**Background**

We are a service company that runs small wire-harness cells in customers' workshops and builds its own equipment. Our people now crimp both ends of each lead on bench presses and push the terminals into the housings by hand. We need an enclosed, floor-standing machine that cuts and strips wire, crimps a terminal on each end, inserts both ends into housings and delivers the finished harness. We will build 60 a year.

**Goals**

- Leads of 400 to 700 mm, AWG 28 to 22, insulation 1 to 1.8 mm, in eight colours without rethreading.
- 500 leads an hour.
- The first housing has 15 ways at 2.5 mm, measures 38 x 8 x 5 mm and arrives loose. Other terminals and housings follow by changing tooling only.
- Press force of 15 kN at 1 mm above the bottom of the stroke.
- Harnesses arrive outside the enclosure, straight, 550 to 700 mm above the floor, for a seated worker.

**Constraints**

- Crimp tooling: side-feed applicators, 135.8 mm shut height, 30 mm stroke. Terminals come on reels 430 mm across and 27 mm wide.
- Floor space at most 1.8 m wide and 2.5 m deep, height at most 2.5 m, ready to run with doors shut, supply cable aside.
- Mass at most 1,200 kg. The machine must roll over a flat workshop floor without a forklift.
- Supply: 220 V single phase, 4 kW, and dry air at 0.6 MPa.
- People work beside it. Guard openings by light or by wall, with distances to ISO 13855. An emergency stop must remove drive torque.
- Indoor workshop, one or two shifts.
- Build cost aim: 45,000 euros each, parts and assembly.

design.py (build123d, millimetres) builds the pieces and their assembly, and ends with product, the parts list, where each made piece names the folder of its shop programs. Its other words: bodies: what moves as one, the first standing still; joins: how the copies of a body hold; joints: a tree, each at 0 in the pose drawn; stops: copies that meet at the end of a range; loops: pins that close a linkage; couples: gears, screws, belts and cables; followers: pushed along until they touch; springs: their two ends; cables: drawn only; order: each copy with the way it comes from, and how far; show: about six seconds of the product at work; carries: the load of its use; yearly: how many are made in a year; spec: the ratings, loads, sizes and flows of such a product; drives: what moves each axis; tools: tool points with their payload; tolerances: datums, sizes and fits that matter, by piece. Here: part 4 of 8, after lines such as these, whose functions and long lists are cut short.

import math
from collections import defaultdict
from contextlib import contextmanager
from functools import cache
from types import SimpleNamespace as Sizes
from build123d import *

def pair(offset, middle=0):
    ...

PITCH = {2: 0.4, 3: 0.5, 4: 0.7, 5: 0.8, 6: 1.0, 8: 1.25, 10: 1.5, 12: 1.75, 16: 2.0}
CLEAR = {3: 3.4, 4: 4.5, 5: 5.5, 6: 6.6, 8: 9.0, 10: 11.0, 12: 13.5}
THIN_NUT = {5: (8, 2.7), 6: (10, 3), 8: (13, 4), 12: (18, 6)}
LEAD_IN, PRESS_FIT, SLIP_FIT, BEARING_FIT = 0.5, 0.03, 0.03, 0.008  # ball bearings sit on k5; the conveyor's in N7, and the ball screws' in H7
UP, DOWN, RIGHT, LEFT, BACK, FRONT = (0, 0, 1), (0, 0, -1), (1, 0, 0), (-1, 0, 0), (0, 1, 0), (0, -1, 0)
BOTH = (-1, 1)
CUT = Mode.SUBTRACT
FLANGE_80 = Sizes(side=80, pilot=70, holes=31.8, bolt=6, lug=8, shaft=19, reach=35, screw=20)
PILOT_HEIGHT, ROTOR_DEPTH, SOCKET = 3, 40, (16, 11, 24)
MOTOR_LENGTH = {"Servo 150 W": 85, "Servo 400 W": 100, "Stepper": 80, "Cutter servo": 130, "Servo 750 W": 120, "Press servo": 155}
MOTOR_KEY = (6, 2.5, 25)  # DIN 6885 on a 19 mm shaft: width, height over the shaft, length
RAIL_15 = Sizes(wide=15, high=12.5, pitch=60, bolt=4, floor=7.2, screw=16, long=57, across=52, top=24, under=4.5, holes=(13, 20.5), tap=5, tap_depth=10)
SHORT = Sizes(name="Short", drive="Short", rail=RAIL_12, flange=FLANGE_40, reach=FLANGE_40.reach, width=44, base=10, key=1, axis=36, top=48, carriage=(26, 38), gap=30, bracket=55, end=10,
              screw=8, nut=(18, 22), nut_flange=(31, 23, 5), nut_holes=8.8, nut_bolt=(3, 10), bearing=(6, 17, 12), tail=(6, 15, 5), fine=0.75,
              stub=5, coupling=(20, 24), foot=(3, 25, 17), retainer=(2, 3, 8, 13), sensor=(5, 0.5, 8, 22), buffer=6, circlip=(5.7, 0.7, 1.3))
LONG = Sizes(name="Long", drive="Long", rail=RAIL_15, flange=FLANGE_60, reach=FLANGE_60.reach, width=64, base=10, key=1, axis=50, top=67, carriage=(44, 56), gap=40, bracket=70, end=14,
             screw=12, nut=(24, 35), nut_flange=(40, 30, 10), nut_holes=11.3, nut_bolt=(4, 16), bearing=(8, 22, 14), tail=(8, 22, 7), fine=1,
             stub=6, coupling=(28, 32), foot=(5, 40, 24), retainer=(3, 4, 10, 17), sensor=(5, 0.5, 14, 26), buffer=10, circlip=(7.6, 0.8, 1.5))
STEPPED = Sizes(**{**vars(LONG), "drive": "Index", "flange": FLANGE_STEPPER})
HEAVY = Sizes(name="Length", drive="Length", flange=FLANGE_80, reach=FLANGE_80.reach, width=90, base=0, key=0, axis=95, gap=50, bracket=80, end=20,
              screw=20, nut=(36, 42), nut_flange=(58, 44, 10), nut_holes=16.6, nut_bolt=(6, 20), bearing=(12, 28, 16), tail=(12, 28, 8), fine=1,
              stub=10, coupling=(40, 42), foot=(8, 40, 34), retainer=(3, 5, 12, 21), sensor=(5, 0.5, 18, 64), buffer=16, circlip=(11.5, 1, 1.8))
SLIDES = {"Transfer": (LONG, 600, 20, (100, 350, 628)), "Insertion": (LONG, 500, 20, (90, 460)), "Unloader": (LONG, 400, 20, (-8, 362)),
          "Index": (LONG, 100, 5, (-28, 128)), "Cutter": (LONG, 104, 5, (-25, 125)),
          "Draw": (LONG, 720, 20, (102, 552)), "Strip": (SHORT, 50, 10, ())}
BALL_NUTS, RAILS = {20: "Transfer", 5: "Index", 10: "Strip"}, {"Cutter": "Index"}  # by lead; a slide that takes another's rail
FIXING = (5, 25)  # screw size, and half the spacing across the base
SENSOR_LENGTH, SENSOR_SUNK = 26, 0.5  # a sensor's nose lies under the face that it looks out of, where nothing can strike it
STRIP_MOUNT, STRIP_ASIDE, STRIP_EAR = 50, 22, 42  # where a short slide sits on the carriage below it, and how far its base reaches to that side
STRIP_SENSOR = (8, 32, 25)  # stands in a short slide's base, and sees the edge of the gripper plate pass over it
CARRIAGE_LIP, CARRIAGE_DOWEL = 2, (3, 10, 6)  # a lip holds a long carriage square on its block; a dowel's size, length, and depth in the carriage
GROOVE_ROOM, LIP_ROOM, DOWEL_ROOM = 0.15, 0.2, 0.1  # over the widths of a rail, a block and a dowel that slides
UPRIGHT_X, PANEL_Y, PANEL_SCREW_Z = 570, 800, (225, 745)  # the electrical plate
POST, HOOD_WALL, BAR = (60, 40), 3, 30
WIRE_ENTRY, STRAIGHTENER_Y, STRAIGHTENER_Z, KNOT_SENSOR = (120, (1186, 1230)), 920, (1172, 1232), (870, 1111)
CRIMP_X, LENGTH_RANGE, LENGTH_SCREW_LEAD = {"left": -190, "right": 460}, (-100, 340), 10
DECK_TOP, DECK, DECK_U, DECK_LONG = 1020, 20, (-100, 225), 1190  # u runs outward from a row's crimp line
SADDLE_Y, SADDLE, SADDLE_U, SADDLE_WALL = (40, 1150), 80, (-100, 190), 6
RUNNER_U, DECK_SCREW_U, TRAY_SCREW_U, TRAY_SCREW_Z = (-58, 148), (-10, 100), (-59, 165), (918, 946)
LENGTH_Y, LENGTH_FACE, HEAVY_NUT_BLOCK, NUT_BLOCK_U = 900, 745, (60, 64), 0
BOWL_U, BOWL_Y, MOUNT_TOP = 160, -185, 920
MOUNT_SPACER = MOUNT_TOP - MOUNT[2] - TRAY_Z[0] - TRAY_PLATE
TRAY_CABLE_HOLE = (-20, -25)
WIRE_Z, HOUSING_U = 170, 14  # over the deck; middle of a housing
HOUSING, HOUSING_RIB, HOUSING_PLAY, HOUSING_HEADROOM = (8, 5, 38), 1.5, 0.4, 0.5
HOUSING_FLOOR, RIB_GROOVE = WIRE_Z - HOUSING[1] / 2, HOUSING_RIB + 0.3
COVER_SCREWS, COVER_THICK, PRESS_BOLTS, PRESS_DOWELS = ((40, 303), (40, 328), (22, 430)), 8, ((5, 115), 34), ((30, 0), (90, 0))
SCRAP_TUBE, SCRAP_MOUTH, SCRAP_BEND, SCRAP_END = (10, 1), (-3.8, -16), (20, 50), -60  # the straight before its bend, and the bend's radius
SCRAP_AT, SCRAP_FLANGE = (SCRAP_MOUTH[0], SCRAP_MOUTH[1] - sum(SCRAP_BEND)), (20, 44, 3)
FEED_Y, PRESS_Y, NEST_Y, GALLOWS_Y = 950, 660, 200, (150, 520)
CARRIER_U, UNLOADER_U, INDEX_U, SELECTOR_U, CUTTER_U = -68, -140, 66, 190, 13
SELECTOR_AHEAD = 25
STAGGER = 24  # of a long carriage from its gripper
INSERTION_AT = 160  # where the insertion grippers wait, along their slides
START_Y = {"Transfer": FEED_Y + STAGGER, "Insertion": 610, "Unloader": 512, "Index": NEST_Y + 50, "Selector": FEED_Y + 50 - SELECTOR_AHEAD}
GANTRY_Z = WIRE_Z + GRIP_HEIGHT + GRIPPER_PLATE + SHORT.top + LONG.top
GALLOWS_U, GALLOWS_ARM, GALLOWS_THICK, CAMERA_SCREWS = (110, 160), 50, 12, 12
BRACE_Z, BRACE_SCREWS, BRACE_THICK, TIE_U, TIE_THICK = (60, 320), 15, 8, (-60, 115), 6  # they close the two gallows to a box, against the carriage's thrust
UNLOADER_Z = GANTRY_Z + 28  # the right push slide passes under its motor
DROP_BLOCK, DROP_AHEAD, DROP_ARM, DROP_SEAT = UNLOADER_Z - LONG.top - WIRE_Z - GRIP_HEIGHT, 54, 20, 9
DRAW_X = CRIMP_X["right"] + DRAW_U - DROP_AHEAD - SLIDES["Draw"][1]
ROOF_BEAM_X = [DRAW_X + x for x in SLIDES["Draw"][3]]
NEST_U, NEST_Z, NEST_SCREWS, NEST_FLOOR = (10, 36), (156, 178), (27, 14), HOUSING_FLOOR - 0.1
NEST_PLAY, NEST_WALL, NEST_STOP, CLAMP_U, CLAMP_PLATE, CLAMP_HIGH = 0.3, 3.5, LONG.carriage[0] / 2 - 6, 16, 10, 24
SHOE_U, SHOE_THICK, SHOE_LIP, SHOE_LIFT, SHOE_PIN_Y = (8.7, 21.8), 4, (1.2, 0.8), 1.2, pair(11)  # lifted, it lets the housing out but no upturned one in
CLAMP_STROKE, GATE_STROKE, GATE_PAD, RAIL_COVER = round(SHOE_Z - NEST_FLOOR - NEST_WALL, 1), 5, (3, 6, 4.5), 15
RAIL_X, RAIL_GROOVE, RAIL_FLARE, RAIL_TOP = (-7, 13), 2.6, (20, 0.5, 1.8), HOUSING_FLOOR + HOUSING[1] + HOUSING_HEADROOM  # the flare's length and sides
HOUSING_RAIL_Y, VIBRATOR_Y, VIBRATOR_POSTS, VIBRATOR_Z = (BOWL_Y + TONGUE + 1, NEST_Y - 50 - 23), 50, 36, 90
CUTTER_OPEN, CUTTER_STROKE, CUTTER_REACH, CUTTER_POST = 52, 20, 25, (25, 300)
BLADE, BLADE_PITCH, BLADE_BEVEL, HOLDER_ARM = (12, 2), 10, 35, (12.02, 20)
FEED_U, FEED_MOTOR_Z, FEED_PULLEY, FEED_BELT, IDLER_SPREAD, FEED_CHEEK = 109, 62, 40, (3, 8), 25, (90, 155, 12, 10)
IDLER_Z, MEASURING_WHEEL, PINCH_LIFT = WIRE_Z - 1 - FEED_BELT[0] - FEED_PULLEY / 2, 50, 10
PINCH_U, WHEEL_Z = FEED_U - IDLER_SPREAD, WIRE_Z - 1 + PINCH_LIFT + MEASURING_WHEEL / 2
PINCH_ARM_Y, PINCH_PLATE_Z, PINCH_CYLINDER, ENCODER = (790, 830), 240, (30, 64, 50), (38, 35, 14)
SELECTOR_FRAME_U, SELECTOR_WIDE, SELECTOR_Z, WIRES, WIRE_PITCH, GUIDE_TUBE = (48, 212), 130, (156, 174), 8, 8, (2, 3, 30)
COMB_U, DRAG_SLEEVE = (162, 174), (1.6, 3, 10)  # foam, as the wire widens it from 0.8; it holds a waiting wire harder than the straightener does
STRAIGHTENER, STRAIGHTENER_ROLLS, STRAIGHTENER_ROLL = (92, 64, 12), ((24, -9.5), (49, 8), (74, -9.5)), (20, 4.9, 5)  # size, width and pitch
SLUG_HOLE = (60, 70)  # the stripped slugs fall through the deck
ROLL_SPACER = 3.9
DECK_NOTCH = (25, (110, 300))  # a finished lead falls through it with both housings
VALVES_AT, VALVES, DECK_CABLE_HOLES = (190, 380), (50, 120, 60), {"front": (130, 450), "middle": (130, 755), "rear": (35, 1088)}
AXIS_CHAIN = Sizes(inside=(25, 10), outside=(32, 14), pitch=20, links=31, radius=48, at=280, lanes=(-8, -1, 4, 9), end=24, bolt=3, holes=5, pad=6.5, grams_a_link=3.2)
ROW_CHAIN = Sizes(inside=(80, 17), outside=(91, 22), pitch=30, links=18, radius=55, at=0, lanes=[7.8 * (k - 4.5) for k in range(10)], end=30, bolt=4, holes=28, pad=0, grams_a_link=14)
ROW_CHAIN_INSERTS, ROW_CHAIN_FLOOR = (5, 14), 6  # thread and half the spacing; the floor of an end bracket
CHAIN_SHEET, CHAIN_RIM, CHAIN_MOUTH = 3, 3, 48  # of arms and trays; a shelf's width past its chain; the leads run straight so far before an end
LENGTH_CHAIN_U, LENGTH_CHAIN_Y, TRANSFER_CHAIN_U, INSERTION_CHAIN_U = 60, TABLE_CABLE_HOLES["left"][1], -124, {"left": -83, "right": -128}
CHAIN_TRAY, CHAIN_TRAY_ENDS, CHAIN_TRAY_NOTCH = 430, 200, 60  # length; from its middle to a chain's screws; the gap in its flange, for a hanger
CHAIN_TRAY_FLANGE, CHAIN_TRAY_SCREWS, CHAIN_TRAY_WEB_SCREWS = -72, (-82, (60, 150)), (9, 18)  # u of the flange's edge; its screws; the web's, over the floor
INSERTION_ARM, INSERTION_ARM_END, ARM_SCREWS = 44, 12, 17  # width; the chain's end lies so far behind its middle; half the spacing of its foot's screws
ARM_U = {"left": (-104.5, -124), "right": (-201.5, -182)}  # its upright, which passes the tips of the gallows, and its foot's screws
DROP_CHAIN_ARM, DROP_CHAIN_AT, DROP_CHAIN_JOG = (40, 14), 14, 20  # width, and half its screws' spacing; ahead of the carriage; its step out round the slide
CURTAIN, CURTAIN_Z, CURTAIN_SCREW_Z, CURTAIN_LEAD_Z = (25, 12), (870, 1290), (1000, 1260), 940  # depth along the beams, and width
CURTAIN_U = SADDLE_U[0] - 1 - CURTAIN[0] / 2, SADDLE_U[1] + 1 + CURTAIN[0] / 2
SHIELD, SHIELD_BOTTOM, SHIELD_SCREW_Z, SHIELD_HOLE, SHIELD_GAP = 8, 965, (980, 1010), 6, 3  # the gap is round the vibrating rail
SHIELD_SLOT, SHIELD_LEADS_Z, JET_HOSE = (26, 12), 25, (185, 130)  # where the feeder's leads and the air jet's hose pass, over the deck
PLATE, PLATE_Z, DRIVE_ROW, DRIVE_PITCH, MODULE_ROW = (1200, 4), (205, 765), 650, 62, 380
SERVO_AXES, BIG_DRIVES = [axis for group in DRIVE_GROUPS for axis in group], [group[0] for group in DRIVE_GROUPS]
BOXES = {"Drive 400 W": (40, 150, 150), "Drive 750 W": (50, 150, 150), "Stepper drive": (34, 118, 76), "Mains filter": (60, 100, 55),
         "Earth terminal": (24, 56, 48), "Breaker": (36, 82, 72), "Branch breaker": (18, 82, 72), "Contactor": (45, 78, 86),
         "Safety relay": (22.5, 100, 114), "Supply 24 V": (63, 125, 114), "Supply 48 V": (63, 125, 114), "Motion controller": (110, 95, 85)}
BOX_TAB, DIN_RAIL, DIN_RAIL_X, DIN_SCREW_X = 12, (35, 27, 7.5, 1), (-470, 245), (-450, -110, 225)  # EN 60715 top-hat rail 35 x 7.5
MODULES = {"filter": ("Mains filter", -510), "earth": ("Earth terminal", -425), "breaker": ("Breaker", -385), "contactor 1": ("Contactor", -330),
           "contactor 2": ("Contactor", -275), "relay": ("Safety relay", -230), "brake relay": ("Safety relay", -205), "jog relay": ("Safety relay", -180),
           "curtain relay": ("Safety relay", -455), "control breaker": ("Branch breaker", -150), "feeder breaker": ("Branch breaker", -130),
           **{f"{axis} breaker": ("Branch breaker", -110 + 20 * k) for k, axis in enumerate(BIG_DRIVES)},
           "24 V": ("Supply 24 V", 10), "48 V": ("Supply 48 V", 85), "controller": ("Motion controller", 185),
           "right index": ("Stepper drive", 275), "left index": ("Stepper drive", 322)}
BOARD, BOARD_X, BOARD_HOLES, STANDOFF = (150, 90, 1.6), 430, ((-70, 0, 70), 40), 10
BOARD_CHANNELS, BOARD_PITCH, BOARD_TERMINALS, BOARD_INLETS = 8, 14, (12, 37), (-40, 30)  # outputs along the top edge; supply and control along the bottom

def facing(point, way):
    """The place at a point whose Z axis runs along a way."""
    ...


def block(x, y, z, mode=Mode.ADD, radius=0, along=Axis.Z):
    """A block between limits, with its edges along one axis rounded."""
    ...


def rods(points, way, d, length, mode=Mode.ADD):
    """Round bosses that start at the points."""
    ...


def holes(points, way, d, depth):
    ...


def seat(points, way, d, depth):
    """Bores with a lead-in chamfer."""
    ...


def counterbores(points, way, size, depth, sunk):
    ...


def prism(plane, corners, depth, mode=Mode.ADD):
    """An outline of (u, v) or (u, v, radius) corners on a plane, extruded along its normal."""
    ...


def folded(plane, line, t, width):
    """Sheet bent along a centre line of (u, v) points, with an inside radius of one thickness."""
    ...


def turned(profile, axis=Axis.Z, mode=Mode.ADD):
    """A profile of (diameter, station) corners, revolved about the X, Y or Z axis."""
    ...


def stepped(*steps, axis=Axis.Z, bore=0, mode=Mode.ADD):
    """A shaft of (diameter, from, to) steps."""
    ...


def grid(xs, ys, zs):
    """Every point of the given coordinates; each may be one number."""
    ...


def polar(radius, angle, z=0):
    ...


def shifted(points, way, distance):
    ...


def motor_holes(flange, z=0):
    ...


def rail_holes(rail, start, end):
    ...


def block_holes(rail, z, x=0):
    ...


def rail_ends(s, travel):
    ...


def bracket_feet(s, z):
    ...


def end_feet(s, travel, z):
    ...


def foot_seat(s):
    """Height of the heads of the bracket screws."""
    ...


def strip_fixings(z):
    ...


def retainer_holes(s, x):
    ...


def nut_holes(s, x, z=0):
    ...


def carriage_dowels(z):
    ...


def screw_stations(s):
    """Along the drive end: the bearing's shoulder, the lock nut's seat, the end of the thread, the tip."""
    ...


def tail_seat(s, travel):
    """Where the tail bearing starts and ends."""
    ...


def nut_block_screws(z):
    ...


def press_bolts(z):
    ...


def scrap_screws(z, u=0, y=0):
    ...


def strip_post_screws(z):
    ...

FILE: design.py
# ======== Housing rail and nest ========

def make_post(across, top):
    """Stands on a long carriage: a foot, and a wall between the given limits across the slide."""
    long, wide = LONG.carriage
    with BuildPart() as post:
        block(long, (min(across[0], -wide / 2), wide / 2), (0, 8))
        block(long, across, (0, top - LONG.top))
        holes(block_holes(RAIL_15, 0), UP, CLEAR[5], 8)
        holes(grid(pair(NEST_SCREWS[1]), across[1] - 9, top - LONG.top), DOWN, 5, 14)
    return post.part


def nest_steps():
    """The wall and the floor of the room for the shoe, for the housing, and for its rib."""
    face = NEST_U[0]
    return (SHOE_U[1] + 0.4, NEST_FLOOR + NEST_WALL), (face + HOUSING[0] + NEST_PLAY, NEST_FLOOR), (face + RAIL_GROOVE - HOUSING_PLAY / 2, NEST_FLOOR - RIB_GROOVE)


def nest_corners():
    return [(u - 1.1, NEST_STOP - 1.1, z) for u, z in nest_steps()]


def make_nest(side):
    """A change part: the housing slides in from the front against the stop, with its rib over the floor's edge and its cavities toward the open side."""
    (face, _), front, top = NEST_U, -LONG.carriage[0] / 2, NEST_Z[1]
    with BuildPart() as nest:
        block(NEST_U, -2 * front, NEST_Z)
        for u, z in nest_steps():
            prism(Plane.XY.offset(z), [(face - 2, front), (u + 0.6, front), (u, front + 4), (u, NEST_STOP), (face - 2, NEST_STOP)], top - z, CUT)
        holes(nest_corners(), UP, 3.4, top - NEST_Z[0])
        holes(nest_screws(NEST_Z[0]), UP, CLEAR[5], top - NEST_Z[0])
        holes([nest_sensor()], BACK, 5, 10)
        holes([nest_sensor()], FRONT, 5, SENSOR_SUNK)
        if side < 0:
            mirror(about=Plane.YZ, mode=Mode.REPLACE)
    return nest.part


def nest_sensor():
    return HOUSING_U + 1, NEST_STOP + SENSOR_SUNK, WIRE_Z + 0.5


def shoe_pins(z):
    return grid(CLAMP_U, SHOE_PIN_Y, z)


def make_clamp_shoe():
    """Presses the housing down along its length; its lip stands before the housing's top wall, and takes the pull that proves each lead."""
    y, (lip, drop) = pair(NEST_STOP - 0.5), SHOE_LIP
    with BuildPart() as shoe:
        block(SHOE_U, y, (0, SHOE_THICK))
        block((SHOE_U[0], SHOE_U[0] + lip), y, (-drop, 0))
        holes(shoe_pins(0), UP, 3 - PRESS_FIT, SHOE_THICK)
        holes([(CLAMP_U, 0, 0)], UP, 3, SHOE_THICK)
    return shoe.part


def nest_screws(z):
    return grid(NEST_SCREWS[0], pair(NEST_SCREWS[1]), z)


def make_clamp_plate():
    with BuildPart() as plate:
        block((NEST_U[0] - 1.5, NEST_U[1]), LONG.carriage[0], (0, CLAMP_PLATE), radius=3)
        holes(nest_screws(0), UP, CLEAR[5], CLAMP_PLATE)
        holes([(CLAMP_U, 0, 0)], UP, 10, CLAMP_PLATE)
        holes(shoe_pins(0), UP, 3 + DOWEL_ROOM, CLAMP_PLATE)
    return plate.part


def make_clamp_case():
    with BuildPart() as case:
        stepped((10, 0.5, CLAMP_PLATE), (11, CLAMP_PLATE, CLAMP_HIGH))
        holes([(0, 0, 0)], UP, 3.05, CLAMP_HIGH - 6)
    return case.part


def housing_rail_screws(z):
    return grid(0, pair(18, VIBRATOR_Y), z)


def rail_cover_screws(z):
    start, end = HOUSING_RAIL_Y
    return grid(RAIL_X[1] - 4, (start + 12, (start + end) / 2, end - 30), z)


def make_housing_rail(side):
    """Its mouth is flared, and lies half a millimetre under the outlet. Under the cover only a housing with its rib in the groove finds room."""
    (start, end), (long, outer, inner), left = HOUSING_RAIL_Y, RAIL_FLARE, -(HOUSING[0] + HOUSING_PLAY) / 2
    with BuildPart() as rail:
        block(RAIL_X, HOUSING_RAIL_Y, (NEST_Z[0], RAIL_TOP))
        for right, z in ((-left, HOUSING_FLOOR), (left + RAIL_GROOVE, HOUSING_FLOOR - RIB_GROOVE)):
            way = [(left - outer, start), (right + inner, start), (right, start + long), (right, end), (left, end), (left, start + long)]
            prism(Plane.XY.offset(z), way, RAIL_TOP - z, CUT)
        counterbores(housing_rail_screws(HOUSING_FLOOR), DOWN, 3, HOUSING_FLOOR - NEST_Z[0], HOUSING_FLOOR - NEST_Z[0] - 4)
        holes(rail_cover_screws(RAIL_TOP), DOWN, 3, 12)
        if side < 0:
            mirror(about=Plane.YZ, mode=Mode.REPLACE)
    return rail.part


def gate_place():
    """The pin that holds the queue back stands on the housing behind the one in the nest."""
    return 1, HOUSING_RAIL_Y[1] - 10


def make_rail_cover():
    with BuildPart() as cover:
        block(RAIL_X, HOUSING_RAIL_Y, RAIL_COVER)
        holes(rail_cover_screws(-RAIL_COVER), UP, CLEAR[3], 2 * RAIL_COVER)
        holes([(*gate_place(), -RAIL_COVER)], UP, 10, 2 * RAIL_COVER)
    return cover.part


def make_vibrator():
    high = NEST_Z[0] - VIBRATOR_Z
    with BuildPart() as drive:
        block(30, 2 * VIBRATOR_POSTS + 14, (0, 8))
        block(30, 56, (0, high), radius=2)
        holes(grid(0, pair(VIBRATOR_POSTS), 0), UP, CLEAR[5], 8)
        holes(shifted(housing_rail_screws(high), FRONT, VIBRATOR_Y), DOWN, 3, 8)
    return drive.part


def make_vibrator_post():
    with BuildPart() as post:
        turned([(0, -14), (7, -14), (8, -13.5), (8, -3), (6, -3), (6, 0), (16, 0), (16, VIBRATOR_Z), (0, VIBRATOR_Z)])
        holes([(0, 0, VIBRATOR_Z)], DOWN, 5, 14)
    return post.part


# ======== Cutter ========

def cutter_back():
    return FEED_Y + CUTTER_REACH + LONG.top


def make_cutter_post():
    thick, high = CUTTER_POST
    with BuildPart() as post:
        block(LONG.width, (0, thick), (0, high))
        holes(grid(pair(FIXING[1]), 0, [WIRE_Z + CUTTER_OPEN - x for x in SLIDES["Cutter"][3]]), BACK, FIXING[0], 16)
        holes(grid(pair(20), thick / 2, 0), UP, 8, 24)
    return post.part


def blade_dowels(y):
    return grid(pair(5), y, CUTTER_REACH)


def blade_holes(thick, room=SLIP_FIT):
    holes([(0, 0, 0)], UP, CLEAR[4], thick)
    holes(grid([x for x, _, _ in blade_dowels(0)], 0, 0), UP, 3 + room, thick)


def make_blade_holder():
    """Dowelled on a cutter carriage: X toward the wire, Y along it. Two more dowels place the blades, which one screw clamps on its seat."""
    with BuildPart() as holder:
        block(*LONG.carriage, (0, 8))
        block(16, HOLDER_ARM, (0, CUTTER_REACH + BLADE[0] / 2))
        holes(block_holes(RAIL_15, 0), UP, CLEAR[5], 8)
        holes(carriage_dowels(0), UP, CARRIAGE_DOWEL[0] - PRESS_FIT, CARRIAGE_DOWEL[1] - CARRIAGE_DOWEL[2] + 1.5)
        holes([(0, HOLDER_ARM[0], CUTTER_REACH)], BACK, 4, HOLDER_ARM[1] - HOLDER_ARM[0])
        holes(blade_dowels(HOLDER_ARM[0]), BACK, 3 - PRESS_FIT, HOLDER_ARM[1] - HOLDER_ARM[0])
    return holder.part


def blade_edge(root):
    """The V of a blade, whose root stands this far short of the wire's middle when shut."""
    x, reach = CUTTER_OPEN - CUTTER_STROKE - root, BLADE[0] / 2 + 1
    return [(x + 0.7 * reach, -reach), (x, 0), (x + 0.7 * reach, reach)]


def make_blade(root):
    """Its flat side lies on z = 0."""
    (wide, thick), edge = BLADE, blade_edge(root)
    with BuildPart() as blade:
        block((-8, edge[1][0] + 3.5), wide, (0, thick))
        run = thick / math.tan(math.radians(BLADE_BEVEL)) / math.cos(math.atan(0.7))
        loft([Face(Wire.make_polygon([(x - back, y, z) for x, y in edge] + [(60, edge[2][1], z), (60, edge[0][1], z)])) for back, z in ((0, 0), (run, thick))], ruled=True, mode=CUT)
        blade_holes(thick)
    return blade.part


def make_blade_spacer():
    with BuildPart() as spacer:
        block(16, BLADE[0], (0, BLADE_PITCH - BLADE[1]))
        blade_holes(BLADE_PITCH, DOWEL_ROOM)
    return spacer.part


# ======== Wire feed ========

def feed_wheels():
    """The drive pulley and the idlers, as (u - FEED_U, z)."""
    return [(0, FEED_MOTOR_Z), (IDLER_SPREAD, IDLER_Z), (-IDLER_SPREAD, IDLER_Z)]


def make_feed_cheek():
    wide, high, _, thick = FEED_CHEEK
    with BuildPart() as cheek:
        block(wide, (0, high), (0, thick))
        seat([(0, FEED_MOTOR_Z, 0)], UP, FLANGE_80.pilot, thick)
        holes(grid(pair(FLANGE_80.holes), pair(FLANGE_80.holes, FEED_MOTOR_Z), 0), UP, FLANGE_80.bolt, thick)
        holes([(*feed_wheels()[2], 0)], UP, CLEAR[6], thick)
        with BuildSketch(), Locations(feed_wheels()[1]):  # the outer idler slides out to tension the belt
            SlotCenterToCenter(6, CLEAR[6])
        extrude(amount=thick, mode=CUT)
        holes(grid(pair(32), 0, thick / 2), BACK, 5, 15)
    return cheek.part


def make_feed_pulley(bore, keyed=False):
    with BuildPart() as pulley:
        stepped((FEED_PULLEY, -6, 6), bore=bore)
        if keyed:
            block(MOTOR_KEY[0], (0, bore / 2 + MOTOR_KEY[1] + 0.3), 12, CUT)
    return pulley.part


def make_idler_stud():
    seat_z = FEED_CHEEK[2]
    with BuildPart() as stud:
        stepped((6, -seat_z - 17, -seat_z), (14, -seat_z, -6.05), (10, -6.05, 6.05), (14, 6.05, 9))
    return stud.part


def make_pinch_arm():
    """Drawn as (y, z); reaches over the wires from the front."""
    (front, back), under = PINCH_ARM_Y, PINCH_PLATE_Z + 18
    tip, top = FEED_Y + 27 + PINCH_CYLINDER[1] / 2, under + 44
    with BuildPart() as arm:
        prism(Plane.XY, [(front, 0), (back, 0), (back, under, 20), (tip, under, 5), (tip, top, 5), (front, top, 25)], GALLOWS_THICK)
        holes(grid((front + 9, back - 9), 0, GALLOWS_THICK / 2), BACK, 5, 15)
        holes(grid(pair(22, FEED_Y + 27), under + 22, 0), UP, 5, GALLOWS_THICK)
    return arm.part


def make_pinch_cylinder():
    """z = 0 is the underside of its plate, drawn in."""
    wide, long, high = PINCH_CYLINDER
    with BuildPart() as case:
        block(wide, long, (10, 10 + high), radius=2)
        holes(grid(0, (-12, 12), 10), UP, 8.06, high - 8)
        holes(grid(-wide / 2, pair(22), 40), RIGHT, CLEAR[5], wide)
    return case.part


def make_pinch_plate():
    wide, long, high = PINCH_CYLINDER
    with BuildPart() as plate:
        block(wide - 2, long - 4, (0, 9.9), radius=2)
        rods(grid(0, (-12, 12), 9.9), UP, 8, high - 10)
        holes(grid(pair(8), 3, 0), UP, 4, 8)
    return plate.part


def encoder_screws(y):
    return [(x, y, WHEEL_Z + z) for x, z, _ in (polar(ENCODER[2], angle) for angle in (90, 210, 330))]


def make_encoder_bracket():
    """y = 0 is the feed line."""
    with BuildPart() as bracket:
        folded(Plane.YZ, [(11.5, WHEEL_Z - 17), (11.5, PINCH_PLATE_Z - 1.5), (42, PINCH_PLATE_Z - 1.5)], 3, ENCODER[0])
        holes([(0, 10, WHEEL_Z)], BACK, 15.2, 3)
        holes(encoder_screws(10), BACK, CLEAR[3], 3)
        holes(grid(pair(8), 30, PINCH_PLATE_Z), DOWN, CLEAR[4], 3)
    return bracket.part


def make_encoder_case():
    d, long, circle = ENCODER
    with BuildPart() as case:
        stepped((d, -long, 0), (15, 0, 3))
        holes([(0, 0, 3)], DOWN, 6.1, 23)
        holes([polar(circle, angle) for angle in (90, 210, 330)], DOWN, 3, 7)
    return case.part


def make_measuring_wheel():
    with BuildPart() as wheel:
        stepped((MEASURING_WHEEL, -4, 4), (14, 4, 12), bore=6)
        holes([(0, 0, 8)], RIGHT, 3, 8)
    return wheel.part


def wire_lanes():
    return [(k - (WIRES - 1) / 2) * WIRE_PITCH for k in range(WIRES)]


def make_selector_frame():
    """Eight wires run from the comb, over the belt in its window, into the guide tubes."""
    (inner, outer), (low, top) = SELECTOR_FRAME_U, SELECTOR_Z
    with BuildPart() as frame:
        block((inner, outer), SELECTOR_WIDE, (low, top))
        block((inner + 10, COMB_U[0]), SELECTOR_WIDE - 16, (low, top), CUT, radius=6)
        block((COMB_U[1], outer), SELECTOR_WIDE, (low + 6, top), CUT)
        holes(grid(inner, wire_lanes(), WIRE_Z), RIGHT, GUIDE_TUBE[1] + 0.1, 16)
        holes(grid(COMB_U[1], wire_lanes(), WIRE_Z), LEFT, DRAG_SLEEVE[1] + 0.1, 16)
        holes(grid(SELECTOR_U - 1, pair(NEST_SCREWS[1], -SELECTOR_AHEAD), low), UP, CLEAR[5], 6)
    return frame.part


def make_straightener_plate():
    long, wide, thick = STRAIGHTENER
    with BuildPart() as plate:
        prism(Plane.XY, [(0, -wide / 2), (long, -wide / 2, 8), (long, wide / 2, 8), (0, wide / 2)], thick)
        holes([(*p, 0) for p in STRAIGHTENER_ROLLS], UP, 6 - PRESS_FIT, thick)
        holes(grid(0, pair(18), thick / 2), RIGHT, 5, 14)
    return plate.part


def make_straightener_roll():
    """Each wire has its own on every pin, so the one that is fed turns its rolls and the others stand."""
    d, high, _ = STRAIGHTENER_ROLL
    with BuildPart() as roll:
        stepped((d, 0, high), bore=6.2)
        stepped((d + 1, *pair(1, high / 2)), bore=d - 3, mode=CUT)
    return roll.part


def roll_level(k):
    """The underside of a wire's rolls."""
    return STRAIGHTENER_Z[0] + STRAIGHTENER[2] + ROLL_SPACER + 0.1 + k * STRAIGHTENER_ROLL[2]


def make_knot_sensor():
    """Its feeler stands beside the wires where they enter the straightener."""
    x, z = STRAIGHTENER_Y - KNOT_SENSOR[0] - 4, STRAIGHTENER[0] + 5
    with BuildPart() as sensor:
        block(44, 46, (0, 74), radius=3)
        rods([(0, 23, 40)], BACK, 6, 25)
        with BuildLine() as feeler:
            FilletPolyline((0, 44, 40), (0, 44, z), (x, 44, z), (x, STRAIGHTENER_Z[1] - KNOT_SENSOR[1], z), radius=6)
        with BuildSketch(Plane((0, 44, 40))):
            Circle(1.5)
        sweep(path=feeler.line)
        holes(grid(pair(12), 0, 0), UP, 4, 10)
    return sensor.part


# ======== Decks ========

def slide_fixings(station, u):
    return grid(pair(FIXING[1], u), [START_Y[station] - x for x in SLIDES["Index" if station == "Selector" else station][3]], 0)


def gallows_screws(z):
    return grid((GALLOWS_U[0] + 10, GALLOWS_U[1] - 10), GALLOWS_Y, z)


def feed_screws(z):
    return grid(pair(32, FEED_U), FEED_Y + FEED_CHEEK[2] + FEED_CHEEK[3] / 2, z) + grid(PINCH_U - (PINCH_CYLINDER[0] + GALLOWS_THICK) / 2, (PINCH_ARM_Y[0] + 9, PINCH_ARM_Y[1] - 9), z)


def cutter_screws(z):
    return grid(pair(20, CUTTER_U), cutter_back() + CUTTER_POST[0] / 2, z)


def deck_screws(z):
    return grid(DECK_SCREW_U, [y + step for y in SADDLE_Y for step in pair(20)], z)


def valve_screws(z):
    return grid(VALVES_AT[0], pair(VALVES[1] / 2 - 6, VALVES_AT[1]), z)


def make_deck(row):
    """Drawn as (u, y), from its underside."""
    (inner, outer), short = DECK_U, SADDLE_U[1]
    with BuildPart() as deck:
        prism(Plane.XY, [(inner, 0, 5), (short, 0, 5), (short, 50), (outer, 85), (outer, DECK_LONG - 85), (short, DECK_LONG - 50), (short, DECK_LONG, 5), (inner, DECK_LONG, 5)], DECK)
        block((2 * inner, DECK_NOTCH[0]), DECK_NOTCH[1], (0, DECK), CUT, radius=15)
        holes([(*p, 0) for p in DECK_CABLE_HOLES.values()], UP, 44, DECK)
        holes(deck_screws(0), UP, CLEAR[6], DECK)
        holes(slide_fixings("Transfer", CARRIER_U) + slide_fixings("Index", INDEX_U), UP, FIXING[0], DECK)
        holes(shifted(press_bolts(0), BACK, PRESS_Y), UP, CLEAR[10], DECK)
        holes([(u, PRESS_Y + y, 0) for u, y in PRESS_DOWELS], UP, 8 + SLIP_FIT, DECK)
        holes(gallows_screws(0), UP, CLEAR[6], DECK)
        holes(grid(HOUSING_U, pair(VIBRATOR_POSTS, VIBRATOR_Y), 0), UP, 8, DECK)
        holes(valve_screws(0) + scrap_screws(0, SCRAP_AT[0], PRESS_Y + SCRAP_AT[1]), UP, 4, DECK)
        holes([(SCRAP_AT[0], PRESS_Y + SCRAP_AT[1], 0)], UP, SCRAP_TUBE[0] + 2, DECK)
        holes(strip_post_screws(0), UP, CLEAR[5], DECK)
        holes(chain_tray_screws(chain_tray_y(row), 0), UP, 4, DECK)
        holes(grid(TRAY_SCREW_U, 0, SHIELD_SCREW_Z[1] - DECK_TOP + DECK), BACK, 5, 14)
        if row == "right":
            holes(slide_fixings("Selector", SELECTOR_U), UP, FIXING[0], DECK)
            holes(feed_screws(0), UP, CLEAR[5], DECK)
            holes(cutter_screws(0), UP, CLEAR[8], DECK)
            block(pair(SLUG_HOLE[0] / 2, CUTTER_U), pair(SLUG_HOLE[1] / 2, FEED_Y), (0, DECK), CUT, radius=15)
        else:
            holes([(NUT_BLOCK_U + x, LENGTH_Y + y, 0) for x, y, _ in nut_block_screws(0)], UP, CLEAR[8], DECK)
            holes(length_chain_screws(0), UP, CLEAR[ROW_CHAIN_INSERTS[0]], DECK)
    return deck.part


# ======== Energy chains ========

def carriage_at(kind, side):
    """Where a row's carriage stands on its slide."""
    return STAGGER + side * STAGGER if kind == "Transfer" else INSERTION_AT - side * STAGGER


def chain_loop(c):
    """From a chain's fixed screws to the middle of its loop."""
    return (c.end + c.links * c.pitch - math.pi * c.radius + c.at) / 2


def chain_wall(c):
    return (c.outside[1] - c.inside[1]) / 2


def chain_top(c):
    """The top of the moving end, over the shelf."""
    return c.outside[1] + 2 * c.radius + c.pad


TRANSFER_SHELF = LONG.top - STANDOFF - chain_top(AXIS_CHAIN)  # heights over the deck
TIE_TOP = {row: z + GALLOWS_ARM + TIE_THICK for row, z in zip(CRIMP_X, (GANTRY_Z, UNLOADER_Z))}
ARM_TOP = {row: z + chain_top(AXIS_CHAIN) + STANDOFF * (row == "right") for row, z in TIE_TOP.items()}  # the right arm reaches over the unloader's chain
DRAW_SHELF, DRAW_CHAIN_X = DECK_TOP + TIE_TOP["right"], ROOF_BEAM_X[1] - CHAIN_TRAY_ENDS  # its tray is centred on a hanger
DRAW_CHAIN_ASIDE = POST[1] / 2 + DECK_U[0] - TRANSFER_CHAIN_U  # from the middle of the slide
UNLOADER_CHAIN_U = UNLOADER_U - DRAW_CHAIN_ASIDE + MOUNT_SPACER
# From the moving end of a drop block's chain to the screws in its arm's foot: along the chain, across it and down
DROP_FOOT = (DRAW_X + SLIDES["Draw"][1] + DROP_CHAIN_AT - DRAW_CHAIN_X - AXIS_CHAIN.at, DRAW_CHAIN_ASIDE - LONG.carriage[1] / 2 - MOUNT_SPACER,
             UNLOADER_Z - LONG.top - DROP_ARM / 2 - TIE_TOP["right"] - chain_top(AXIS_CHAIN))
FIXED_END = {"unloader": START_Y["Unloader"] - SLIDES["Unloader"][1] - DROP_CHAIN_AT + DROP_FOOT[0] + AXIS_CHAIN.at,  # y of the cabinet
             **{f"{row} {kind.lower()}": START_Y[kind] - carriage_at(kind, side) + aside - AXIS_CHAIN.at for row, side in zip(CRIMP_X, BOTH)
                for kind, aside in (("Transfer", side * (STRIP_SENSOR[1] - STRIP_ASIDE)), ("Insertion", side * STRIP_ASIDE + INSERTION_ARM_END))}}


def chain_run(c, start, z):
    """Straight links from an end's screws to the loop, with a window between each two cross bars."""
    (wide, high), first, loop = c.inside, start + c.end / 2, chain_loop(c)
    block((start - c.end / 2, loop), c.outside[0], pair(c.outside[1] / 2, z))
    block((start - c.end / 2, loop), wide, pair(high / 2, z), CUT)
    with Locations((first + c.pitch / 2, 0, z)), GridLocations(c.pitch, 0, int((loop - first) / c.pitch + 0.25), 1, align=Align.MIN):
        Box(c.pitch / 2, wide, c.outside[1], mode=CUT)


def make_chain_loop(c, arc):
    """An end, the run that lies on z = 0, and so many degrees of the loop."""
    low, count = c.outside[1] / 2, round(math.radians(arc) * c.radius / c.pitch)
    centre = Vector(chain_loop(c), 0, low + c.radius)
    with BuildPart() as chain:
        with BuildSketch(Plane.YZ.offset(centre.X)), Locations((0, low)):
            Rectangle(*c.outside)
            Rectangle(*c.inside, mode=CUT)
        revolve(axis=Axis(centre, FRONT), revolution_arc=arc)
        with Locations(*[Pos(centre) * Rot(0, -arc * (k + 0.5) / count, 0) * Pos(0, 0, -c.radius) for k in range(count)]):
            Box(c.pitch / 2, c.inside[0], 2 * c.outside[1], mode=CUT)
        chain_run(c, 0, low)
        block(c.end, c.inside[0], (low, 2 * low), CUT)
        holes(grid(0, pair(c.holes), 0), UP, CLEAR[c.bolt], chain_wall(c))
    return chain.part


def chain_inserts(c):
    return grid(c.at, pair(c.holes), chain_top(c))


def make_chain_run(c):
    """The upper run, and the moving end with two threaded inserts."""
    with BuildPart() as chain:
        chain_run(c, c.at, c.outside[1] / 2 + 2 * c.radius)
        block(pair(c.end / 2, c.at), 2 * c.holes + 3 * c.bolt, (chain_top(c) - c.pad, chain_top(c)))
        holes(chain_inserts(c), DOWN, c.bolt, c.pad + chain_wall(c))
    return chain.part


def row_chain_inserts():
    return grid(0, pair(ROW_CHAIN_INSERTS[1]), 0)


def make_row_chain():
    """Half of the lead length's chain; each of its ends has two holes and two threaded inserts."""
    size, spread = ROW_CHAIN_INSERTS
    with BuildPart() as chain:
        add(make_chain_loop(ROW_CHAIN, 90))
        block(ROW_CHAIN.end, 2 * spread + 3 * size, (0, ROW_CHAIN_FLOOR))
        holes(row_chain_inserts(), UP, size, ROW_CHAIN_FLOOR)
    return chain.part


def length_chain_screws(z):
    return shifted(row_chain_inserts(), (LENGTH_CHAIN_U, LENGTH_CHAIN_Y, z), 1)


def chain_tray_y(row):
    return FIXED_END[f"{row} transfer"] + CHAIN_TRAY_ENDS


def chain_tray_screws(y, z):
    u, stations = CHAIN_TRAY_SCREWS
    return grid(u, [end for station in stations for end in pair(station, y)], z)


def tray_web_screws(u):
    return grid(u, pair(CHAIN_TRAY_WEB_SCREWS[0]), TRANSFER_SHELF + CHAIN_TRAY_WEB_SCREWS[1])


def make_chain_tray():
    """Hangs by its flange under a deck's inner edge, or by its web on a hanger. It is tapped at both ends, to suit either row; X is u."""
    t, edge = CHAIN_SHEET, TRANSFER_CHAIN_U - AXIS_CHAIN.outside[0] / 2 - CHAIN_RIM
    web, flange, floor = DECK_U[0] - t / 2, -DECK - t / 2, TRANSFER_SHELF - t / 2
    with BuildPart() as tray:
        folded(Plane.XZ, [(CHAIN_TRAY_FLANGE, flange), (web, flange), (web, floor), (edge, floor)], t, CHAIN_TRAY)
        block((web - t, CHAIN_TRAY_FLANGE), CHAIN_TRAY_NOTCH, (flange - 2.5 * t, -DECK), CUT)
        holes(chain_tray_screws(0, -DECK), DOWN, CLEAR[4], t)
        holes(tray_web_screws(DECK_U[0]), LEFT, CLEAR[4], t)
        holes(grid(pair(AXIS_CHAIN.holes, TRANSFER_CHAIN_U), pair(CHAIN_TRAY_ENDS), TRANSFER_SHELF), DOWN, AXIS_CHAIN.bolt, t)
    return tray.part

def make_insertion_arm(row):
    """Stands on the push slide's base, and takes the chain's moving end along over the gantry; X is u."""
    t, (upright, screws), lane = CHAIN_SHEET, ARM_U[row], INSERTION_CHAIN_U[row]
    foot, top = GANTRY_Z - LONG.top, ARM_TOP[row]
    with BuildPart() as arm:
        folded(Plane.XZ, [(screws + math.copysign(8, screws - upright), foot + t / 2), (upright, foot + t / 2), (upright, top + t / 2), (lane + 12, top + t / 2)], t, INSERTION_ARM)
        holes(grid(screws, pair(ARM_SCREWS), foot), UP, CLEAR[4], t)
        holes(grid(pair(AXIS_CHAIN.holes, lane), (1 if row == "right" else -1) * INSERTION_ARM_END, top), UP, CLEAR[AXIS_CHAIN.bolt], t)
    return arm.part


def drop_arm_screws(out):
    along, across, down = DROP_FOOT
    return grid(pair(DROP_CHAIN_ARM[1], along), across - out, down)


def make_drop_arm():
    """Joins a drop block to the moving end of its chain, which is the origin. It steps out round the slide, and leans away from the loop."""
    t, half, (along, across, down) = CHAIN_SHEET, DROP_CHAIN_ARM[0] / 2, DROP_FOOT
    foot, upright, bottom = across - t / 2, across - t / 2 - DROP_CHAIN_JOG, down - DROP_ARM / 2
    step = down + DROP_ARM, down + DROP_ARM + DROP_CHAIN_JOG
    side = [(along, bottom), (along, step[1] + 4 * t), (0, -4 * t), (0, t)]
    with BuildPart() as arm:
        folded(Plane.YZ, [(foot, bottom), (foot, step[0]), (upright, step[1]), (upright, t / 2), (12, t / 2)], t, (-half, along + half))
        prism(Plane.XZ.offset(-half), [(x + half, z) for x, z in side] + [(x - half, z) for x, z in side[::-1]], 3 * half, Mode.INTERSECT)
        holes(drop_arm_screws(0), FRONT, CLEAR[5], t)
        holes(grid(0, pair(AXIS_CHAIN.holes), 0), UP, CLEAR[AXIS_CHAIN.bolt], t)
    return arm.part


# ======== Front guard ========

def make_shield():
    """Shuts the front of a row, from the feeder's bracket up to the pane; drawn as (u, z)."""
    (inner, outer), (wide, high) = CURTAIN_U, SHIELD_SLOT
    rail = [(HOUSING_U + RAIL_X[0] - SHIELD_GAP, HOUSING_U + RAIL_X[1] + SHIELD_GAP), (DECK_TOP + NEST_Z[0] - SHIELD_GAP, DECK_TOP + RAIL_TOP + RAIL_COVER + SHIELD_GAP + 2)]
    with BuildPart() as shield:
        block((inner - CURTAIN[0] / 2, outer + CURTAIN[0] / 2), (SHIELD_BOTTOM, CURTAIN_Z[1]), SHIELD, radius=4)
        block(*rail, SHIELD, CUT, radius=SHIELD_GAP)
        block(pair(wide / 2, BOWL_U + TRAY_CABLE_HOLE[0]), pair(high / 2, DECK_TOP + SHIELD_LEADS_Z), SHIELD, CUT, radius=4)
        holes([(JET_HOSE[0], DECK_TOP + JET_HOSE[1], -SHIELD / 2)], UP, SHIELD_HOLE, SHIELD)
        holes(grid(TRAY_SCREW_U, SHIELD_SCREW_Z, -SHIELD / 2) + grid(CURTAIN_U, CURTAIN_SCREW_Z, -SHIELD / 2), UP, SHIELD_HOLE, SHIELD)
    return shield.part


def curtain_screws():
    return grid(0, -CURTAIN[1] / 2, CURTAIN_SCREW_Z)


def make_curtain():
    """An emitter or a receiver, with its window toward +X."""
    deep, wide = CURTAIN
    with BuildPart() as stick:
        block(deep, wide, CURTAIN_Z, radius=1.5)
        block((deep / 2 - 0.5, deep / 2), wide - 5, (CURTAIN_Z[0] + 2, CURTAIN_Z[1] - 2), CUT)
        holes(curtain_screws(), BACK, 5, wide)
    return stick.part


# ======== Electrics ========

def drive_x(axis):
    return (SERVO_AXES.index(axis) - (len(SERVO_AXES) - 1) / 2) * DRIVE_PITCH


def screwed_boxes():
    """Piece, x and y of what is screwed to the plate."""
    drives = [("Drive 750 W" if axis in BIG_DRIVES else "Drive 400 W", drive_x(axis), DRIVE_ROW) for axis in SERVO_AXES]
    return drives + [(piece, x, MODULE_ROW) for piece, x in MODULES.values() if piece in ("Mains filter", "Stepper drive")]


def box_screws(z):
    return [p for piece, x, y in screwed_boxes() for p in grid(x, pair((BOXES[piece][1] + BOX_TAB) / 2, y), z)]


def board_screws(z, x=BOARD_X, y=MODULE_ROW):
    return grid([x + u for u in BOARD_HOLES[0]], pair(BOARD_HOLES[1], y), z)


def make_electrical_plate():
    wide, thick = PLATE
    with BuildPart() as plate:
        block(wide, PLATE_Z, (-thick, 0), radius=6)
        holes(grid(pair(UPRIGHT_X), PANEL_SCREW_Z, 0), DOWN, CLEAR[6], thick)
        holes(box_screws(0) + grid(DIN_SCREW_X, MODULE_ROW, 0), DOWN, 4, thick)
        holes(board_screws(0), DOWN, 3, thick)
    return plate.part


def make_box(name):
    """A drive or filter with a tab at each end, and three sockets down its face."""
    wide, high, deep = BOXES[name]
    with BuildPart() as box:
        block(wide, high, (0, deep - 8), radius=2)
        block(wide, high + 2 * BOX_TAB, (0, 3), radius=2)
        for y in (-high / 3, 0, high / 3):
            block(16, pair(high / 8, y), (deep - 8, deep))
        holes(grid(0, pair((high + BOX_TAB) / 2), 0), UP, CLEAR[4], 3)
    return box.part


def make_din_rail():
    wide, hat, high, t = DIN_RAIL
    with BuildPart() as rail:
        block(DIN_RAIL_X, hat, (0, high))
        block(DIN_RAIL_X, wide, (high - t, high))
        block(DIN_RAIL_X, hat - 2 * t, (t, high), CUT)
        holes(grid(DIN_SCREW_X, 0, 0), UP, CLEAR[4], t)
    return rail.part


def make_module(name):
    """Snaps over the flanges of the rail."""
    (wide, high, deep), (rail, _, top, t) = BOXES[name], DIN_RAIL
    with BuildPart() as module:
        block(wide, high, (4, 0.7 * deep))
        block(wide, max(45, high - 30), (4, deep))
        block(wide, rail + 0.2, (top - t - 0.05, top), CUT)
        block(wide, rail - 1, (0, top), CUT)
    return module.part


def channel_x(k):
    half = BOARD_CHANNELS // 2
    return (BOARD_TERMINALS[0] + (k - half) * BOARD_PITCH) if k >= half else -channel_x(BOARD_CHANNELS - 1 - k)


def make_board():
    """Eight isolated 24 V outputs: three brakes, three lamps, the buzzer and the dump valve."""
    with BuildPart() as board:
        block(*BOARD[:2], (0, BOARD[2]), radius=2)
        holes(board_screws(0, 0, 0), UP, 3.2, BOARD[2])
    return board.part


def make_standoff():
    with BuildPart() as post:
        with BuildSketch():
            RegularPolygon(2.75, 6, major_radius=False)
        extrude(amount=STANDOFF)
        rods([(0, 0, 0)], DOWN, 3, 6)
        holes([(0, 0, STANDOFF)], DOWN, 3, 7)
    return post.part


def make_plug():
    with BuildPart() as plug:
        turned([(0, -75), (50, -75), (50, -40), (62, -40), (62, 0), (52, 50), (30, 75), (0, 75)], Axis.X)
    return plug.part


# ======== Putting it together ========

PLACES, BODIES = defaultdict(list), defaultdict(list, frame=[])
JOINS, JOINTS, STOPS, COUPLES, LOOPS, FOLLOWERS, SPRINGS, DRIVES, TOOLS, CABLES, ORDER = ([] for _ in range(11))
STEPS = [ORDER]


def listed(vector):
    return [round(v, 4) + 0.0 for v in vector]


class Unit:
    """A frame of coordinates on one body. Pieces are put in the order of assembly, each from its way."""

    def __init__(self, frame=Location(), body="frame"):
        self.frame, self.body = frame, body

    def at(self, place):
        return Unit(self.frame * place, self.body)

    def on(self, body):
        return Unit(self.frame, body)

    def point(self, point):
        return listed((self.frame * Pos(point)).position)

    def way(self, way):
        return listed(Vector(self.point(Vector(way) * 100)).sub(Vector(self.point((0, 0, 0)))).normalized())

    def step(self, copies, way=UP, travel=60):
        """way is a direction, a list of moves from the place outward, or a word for what has no way in."""
        if isinstance(way, list):
            how = {"path": [listed(Vector(self.way(move)) * Vector(move).length) for move in way]}
        else:
            how = {"in_place": way} if isinstance(way, str) else {"from": self.way(way), "travel": travel}
        STEPS[-1].append({"put": copies, **how})

    def copy(self, piece, place=Location(), **joins):
        """A copy without a step of its own; joins are given as weld=[copies], press=copy and so on."""
        PLACES[piece].append(self.frame * place)
        name = f"{piece}-{len(PLACES[piece])}"
        BODIES[self.body].append(name)
        for how, others in joins.items():
            JOINS.extend([name, other, how] for other in ([others] if isinstance(others, str) else others))
        return name

    def put(self, piece, place=Location(), way=UP, travel=60, **joins):
        name = self.copy(piece, place, **joins)
        self.step([name], way, travel)
        return name

    def several(self, piece, points, way, travel=60, **joins):
        """Copies that stand on the points with their Z axis along the way they come from."""
        names = [self.copy(piece, facing(p, way), **joins) for p in points]
        self.step(names, way, travel)
        return names

    def screws(self, size, length, points, way, kind="Cap", room=5):
        return self.several(f"{kind} screw M{size}x{length}", points, way, length + room)

    def moving(self, name, fixed, moving, body, place=Location(), way=UP, travel=60, **joins):
        """The fixed and the moving part of a bought unit, in one step."""
        names = [self.copy(f"{name} {fixed}", place, **joins), self.on(body).copy(f"{name} {moving}", place)]
        self.step(names, way, travel)
        return names

    @contextmanager
    def group(self, name, way=UP, travel=150):
        """What is built on the bench first, and then goes in as one."""
        STEPS.append([])
        yield
        steps = STEPS.pop()
        STEPS[-1].append({"group": name, "steps": steps})
        self.step(["@" + name], way, travel)

    def joint(self, name, kind, at, axis, limits=None, **words):
        """A joint from this body to the body of the same name."""
        JOINTS.append({"name": name, "type": kind, "on": self.body, "moves": name, "at": self.point(at), "axis": self.way(axis),
                       **({"range": list(limits)} if limits else {}), **words})
        return self.on(name)

    def lead(self, point, way=None):
        """A corner on a cable's way; with a way, the end of a free loop."""
        return [self.body, self.point(point), *([self.way(way)] if way else [])]

    def leads(self, *points):
        return [self.lead(point) for point in points]


def placed(piece, shape):
    return [place * shape for place in PLACES[piece]]


def made(folder, material, finish, **words):
    return {"folder": folder, "material": material, "finish": finish, **words}


def bought(name, finish, grams, threads=(), **words):
    return {"bought": name, "finish": finish, "grams": grams, **({"threads": list(threads)} if threads else {}), **words}


def tapped(points, way, d, depth, male=False, pitch=None):
    return [{"male": male, "d": d, "pitch": pitch or PITCH[d], "from": list(p), "to": list(q)} for p, q in zip(points, shifted(points, way, depth))]


def screw_pieces():
    standards = {"Cap": "ISO4762", "Button": "ISO7380"}
    return {name: {"bought": f"{standards[name.split()[0]]} {name.split()[2]}", "finish": "zinc steel"} for name in PLACES if name.startswith(("Cap screw", "Button screw"))}


ALU, MILD, SHEET, C45, CRMO, O1 = "aluminium 6061-T6", "mild steel S235", "steel DC01", "steel C45", "alloy steel 42CrMo4", "tool steel O1"
CREAM, IVORY, GREY, DARK, BLACK, RED, GREEN = (f"{colour} paint" for colour in ("#eeeee4", "#f3e9bf", "#8c8c8c", "#4a4b4d", "#17171a", "#a81f2d", "#0f5132"))
BLACKENED, ANODISED, SMOKED, TINTED = "blackened steel", "#2e2e30 anodised aluminium", "#221e26 plastic", "#77706e plastic"


def drive_end(unit, s, rotor):
    """The motor bracket with its fixed bearing."""
    bracket = unit.put(f"{s.drive} motor bracket")
    unit.screws(*s.foot[:2], bracket_feet(s, foot_seat(s)), UP)
    _, inner = unit.moving(f"{s.name} fixed bearing", "outer ring", "inner ring", rotor, facing((-s.gap, 0, s.axis), LEFT), RIGHT)
    unit.put(f"{s.name} retainer", facing((-s.gap, 0, s.axis), RIGHT), RIGHT)
    unit.screws(*s.retainer[1:3], retainer_holes(s, s.retainer[0] - s.gap), RIGHT, "Button")
    return bracket, inner


def fit_sensor(unit, name, nose, way, wall, nut_from=UP, piece="Home sensor M5"):
    """A threaded sensor whose tail points along the way; its lock nut stands so far behind its nose."""
    sensor = unit.at(facing(nose, way))
    sensor.put(piece)
    sensor.put("Sensor nut M5", Pos(0, 0, wall), nut_from, SENSOR_LENGTH - wall + 2 if nut_from == UP else wall + 4)
    SENSORS[name] = sensor.leads(*grid(0, 0, [SENSOR_LENGTH + out for out in (0, 7)]))


def close_ends(unit, s, travel, rotor, spindle, motor):
    """Lock nut, end bracket, tail bearing, home sensor, coupling and motor."""
    turning, face, (tail, clip) = unit.on(rotor), -s.gap - s.bracket, tail_seat(s, travel)
    turning.several(f"{s.name} lock nut", [(screw_stations(s)[1], 0, s.axis)], LEFT)
    end = unit.put(f"{s.name} end bracket", Pos(travel + s.gap, 0, 0), RIGHT)
    unit.screws(*s.foot[:2], end_feet(s, travel, foot_seat(s)), UP)
    rings = unit.moving("Bearing 6001" if s is HEAVY else f"{s.name} tail bearing", "outer ring", "inner ring", rotor, facing((tail, 0, s.axis), RIGHT), RIGHT)
    JOINS.append([rings[1], spindle, "press"])
    turning.several(f"{s.name} circlip", [(clip, 0, s.axis)], RIGHT, snap=spindle)
    axis = rotor.removesuffix(" rotor")
    if s is SHORT:
        fit_sensor(unit, axis, STRIP_SENSOR, DOWN, STRIP_SENSOR[2] - s.base - s.key - THIN_NUT[5][1], nut_from=DOWN)
    else:
        fit_sensor(unit, axis, (travel + s.gap + SENSOR_SUNK, -s.sensor[2], s.sensor[3]), RIGHT, s.end - SENSOR_SUNK)
    coupling = turning.put(f"{s.drive} coupling", Pos(0, 0, s.axis), LEFT, clamp=spindle)
    parts = fit_motor(unit.at(facing((face, 0, s.axis), RIGHT)), motor, s.flange, rotor)
    JOINS.append([coupling, parts[1], "clamp"])
    return end, parts


def fit_motor(unit, motor, flange, rotor):
    parts = unit.moving(motor, "stator", "rotor", rotor, way=DOWN)
    unit.screws(flange.bolt, flange.screw, motor_holes(flange, -flange.lug), DOWN)
    MOTORS[rotor.removesuffix(" rotor")] = unit.leads(*grid(0, flange.side / 2 + 6, [SOCKET[2] - MOTOR_LENGTH[motor] + out for out in (0, 35)]))
    return parts


def screw_drive(name, parts, spindle, nut, lead, motor, speed, brake=False):
    """Couples the rotor to its slide, and rates the drive at 90 % efficiency."""
    rated, peak = (round(0.9 * 2000 * math.pi * torque / abs(lead)) for torque in TORQUE[motor])
    COUPLES.append({"follows": f"{name} rotor", "drive": name, "ratio": -360 / lead, "between": [spindle, nut], "unit": True})
    DRIVES.append({"joint": name, "by": parts, "rated": rated, "peak": peak, "speed": speed, "brake": brake})


def guideway(unit, s, kind, rotor, fix):
    """Base, rail, motor bracket and its buffer."""
    travel = SLIDES[kind][1]
    unit.joint(rotor, "hinge", (-s.gap, 0, s.axis), RIGHT)
    unit.put(f"{kind} base")
    if fix:
        fix()
    unit.put(f"{RAILS.get(kind, kind)} rail", Pos((travel - SLIDES[RAILS.get(kind, kind)][1]) / 2, 0, s.base))
    unit.screws(s.rail.bolt, s.rail.screw, grid(rail_holes(s.rail, *rail_ends(s, travel)), 0, s.base + s.rail.floor), UP)
    bracket, inner = drive_end(unit, s, rotor)
    return inner, fit_buffer(unit, s, -s.gap, RIGHT, bracket)


def fit_buffer(unit, s, x, way, bracket):
    return unit.put(f"{s.name} buffer", facing((x, s.sensor[2], s.sensor[3]), way), BACK, glue=bracket)


def house_nut(unit, s, housing, long):
    """The carriage goes over the ball nut, and two screws hold the flange."""
    unit.put(housing, way=LEFT)
    unit.screws(*s.nut_bolt, nut_holes(s, long / 2 + s.nut_flange[2], s.axis), RIGHT)


def slide(unit, name, kind, x, motor, speed, fix=None, **words):
    """A ball screw slide with its carriage at x. Gives the unit on the carriage's top face."""
    s, travel, lead, _ = SLIDES[kind]
    s, rotor, clear = STEPPED if motor == "Stepper" else s, f"{name} rotor", travel + 2 * s.gap - x
    moving = unit.joint(name, "slide", (x, 0, s.axis), RIGHT, (-x, travel - x), **words).at(Pos(x, 0, 0))
    inner, buffer = guideway(unit, s, kind, rotor, fix)
    runner = moving.put(f"{s.name} rail block", Pos(0, 0, s.base), RIGHT, clear)
    with unit.group(f"{name} spindle", RIGHT):
        spindle = unit.on(rotor).copy(f"{kind} ball screw", Pos(0, 0, s.axis), press=inner)
        nut = moving.copy(f"{BALL_NUTS[lead]} ball nut", Pos(s.carriage[0] / 2, 0, s.axis))
        unit.step([spindle, nut])
        house_nut(moving, s, f"{s.name} carriage", s.carriage[0])
    end, parts = close_ends(unit, s, travel, rotor, spindle, motor)
    buffers = buffer, fit_buffer(unit, s, travel + s.gap, LEFT, end)
    STOPS.extend({"joint": name, "at": at, "between": [runner, buffer]} for at, buffer in zip((-x, travel - x), buffers))
    screw_drive(name, parts, spindle, nut, lead, motor, speed)
    CARRIAGES[name] = moving
    return moving.at(Pos(0, 0, s.top))


def fix_base(unit, kind, room=12):
    unit.screws(FIXING[0], 16, grid(SLIDES[kind][3], pair(FIXING[1]), LONG.base - FIXING[0] - 0.5), UP, room=room)


def long_slide(unit, name, kind, x, motor, speed, **words):
    with unit.group(f"{name} slide", travel=100):
        carriage = slide(unit, name, kind, x, motor, speed, **words)
    fix_base(unit, kind)
    return carriage


def short_slide(carriage, name, turn, x, speed):
    """A short slide across a long one's carriage."""
    unit = carriage.at(Rot(0, 0, turn) * Pos(-STRIP_MOUNT, -STRIP_ASIDE, 0))
    return slide(unit, name, "Strip", x, "Servo 150 W", speed, lambda: unit.screws(FIXING[0], 45, strip_fixings(SHORT.base - FIXING[0] - 0.5), UP))


def chain_end(axis):
    """The unit on top of a chain's moving end."""
    return CHAIN_UNITS[axis].on(axis).at(Pos(AXIS_CHAIN.at, 0, chain_top(AXIS_CHAIN)))


def fit_chain(unit, axis, way=UP, raised=False):
    """Lays a chain on its shelf, with the loop toward +X, and screws its fixed end down. A raised one has standoffs on its moving end."""
    CHAIN_UNITS[axis] = unit
    with unit.group(f"{axis} chain", way, 60):
        unit.moving("Axis chain", "loop", "run", axis)
        if raised:
            chain_end(axis).several("Standoff", grid(0, pair(AXIS_CHAIN.holes), 0), UP)
    unit.screws(AXIS_CHAIN.bolt, 8, grid(0, pair(AXIS_CHAIN.holes), chain_wall(AXIS_CHAIN)), UP, "Button")
    return chain_end(axis).at(Pos(0, 0, STANDOFF * raised))


def fit_drop_chain(unit, axis, spaced=False):
    """The chain of the unloader or the draw, and its arm on the drop block; the draw's arm stands on spacers, to pass the hangers."""
    end = fit_chain(unit, axis)
    if spaced:
        end.several("Mount spacer", drop_arm_screws(-MOUNT_SPACER), FRONT, 30)
    end.put("Drop chain arm", way=[(0, 0, 2), (0, -40, 0)])
    end.screws(5, *((30, drop_arm_screws(CHAIN_SHEET), FRONT) if spaced else (12, drop_arm_screws(CHAIN_SHEET), FRONT, "Button")))
    end.screws(AXIS_CHAIN.bolt, 8, grid(0, pair(AXIS_CHAIN.holes), CHAIN_SHEET), UP, "Button")
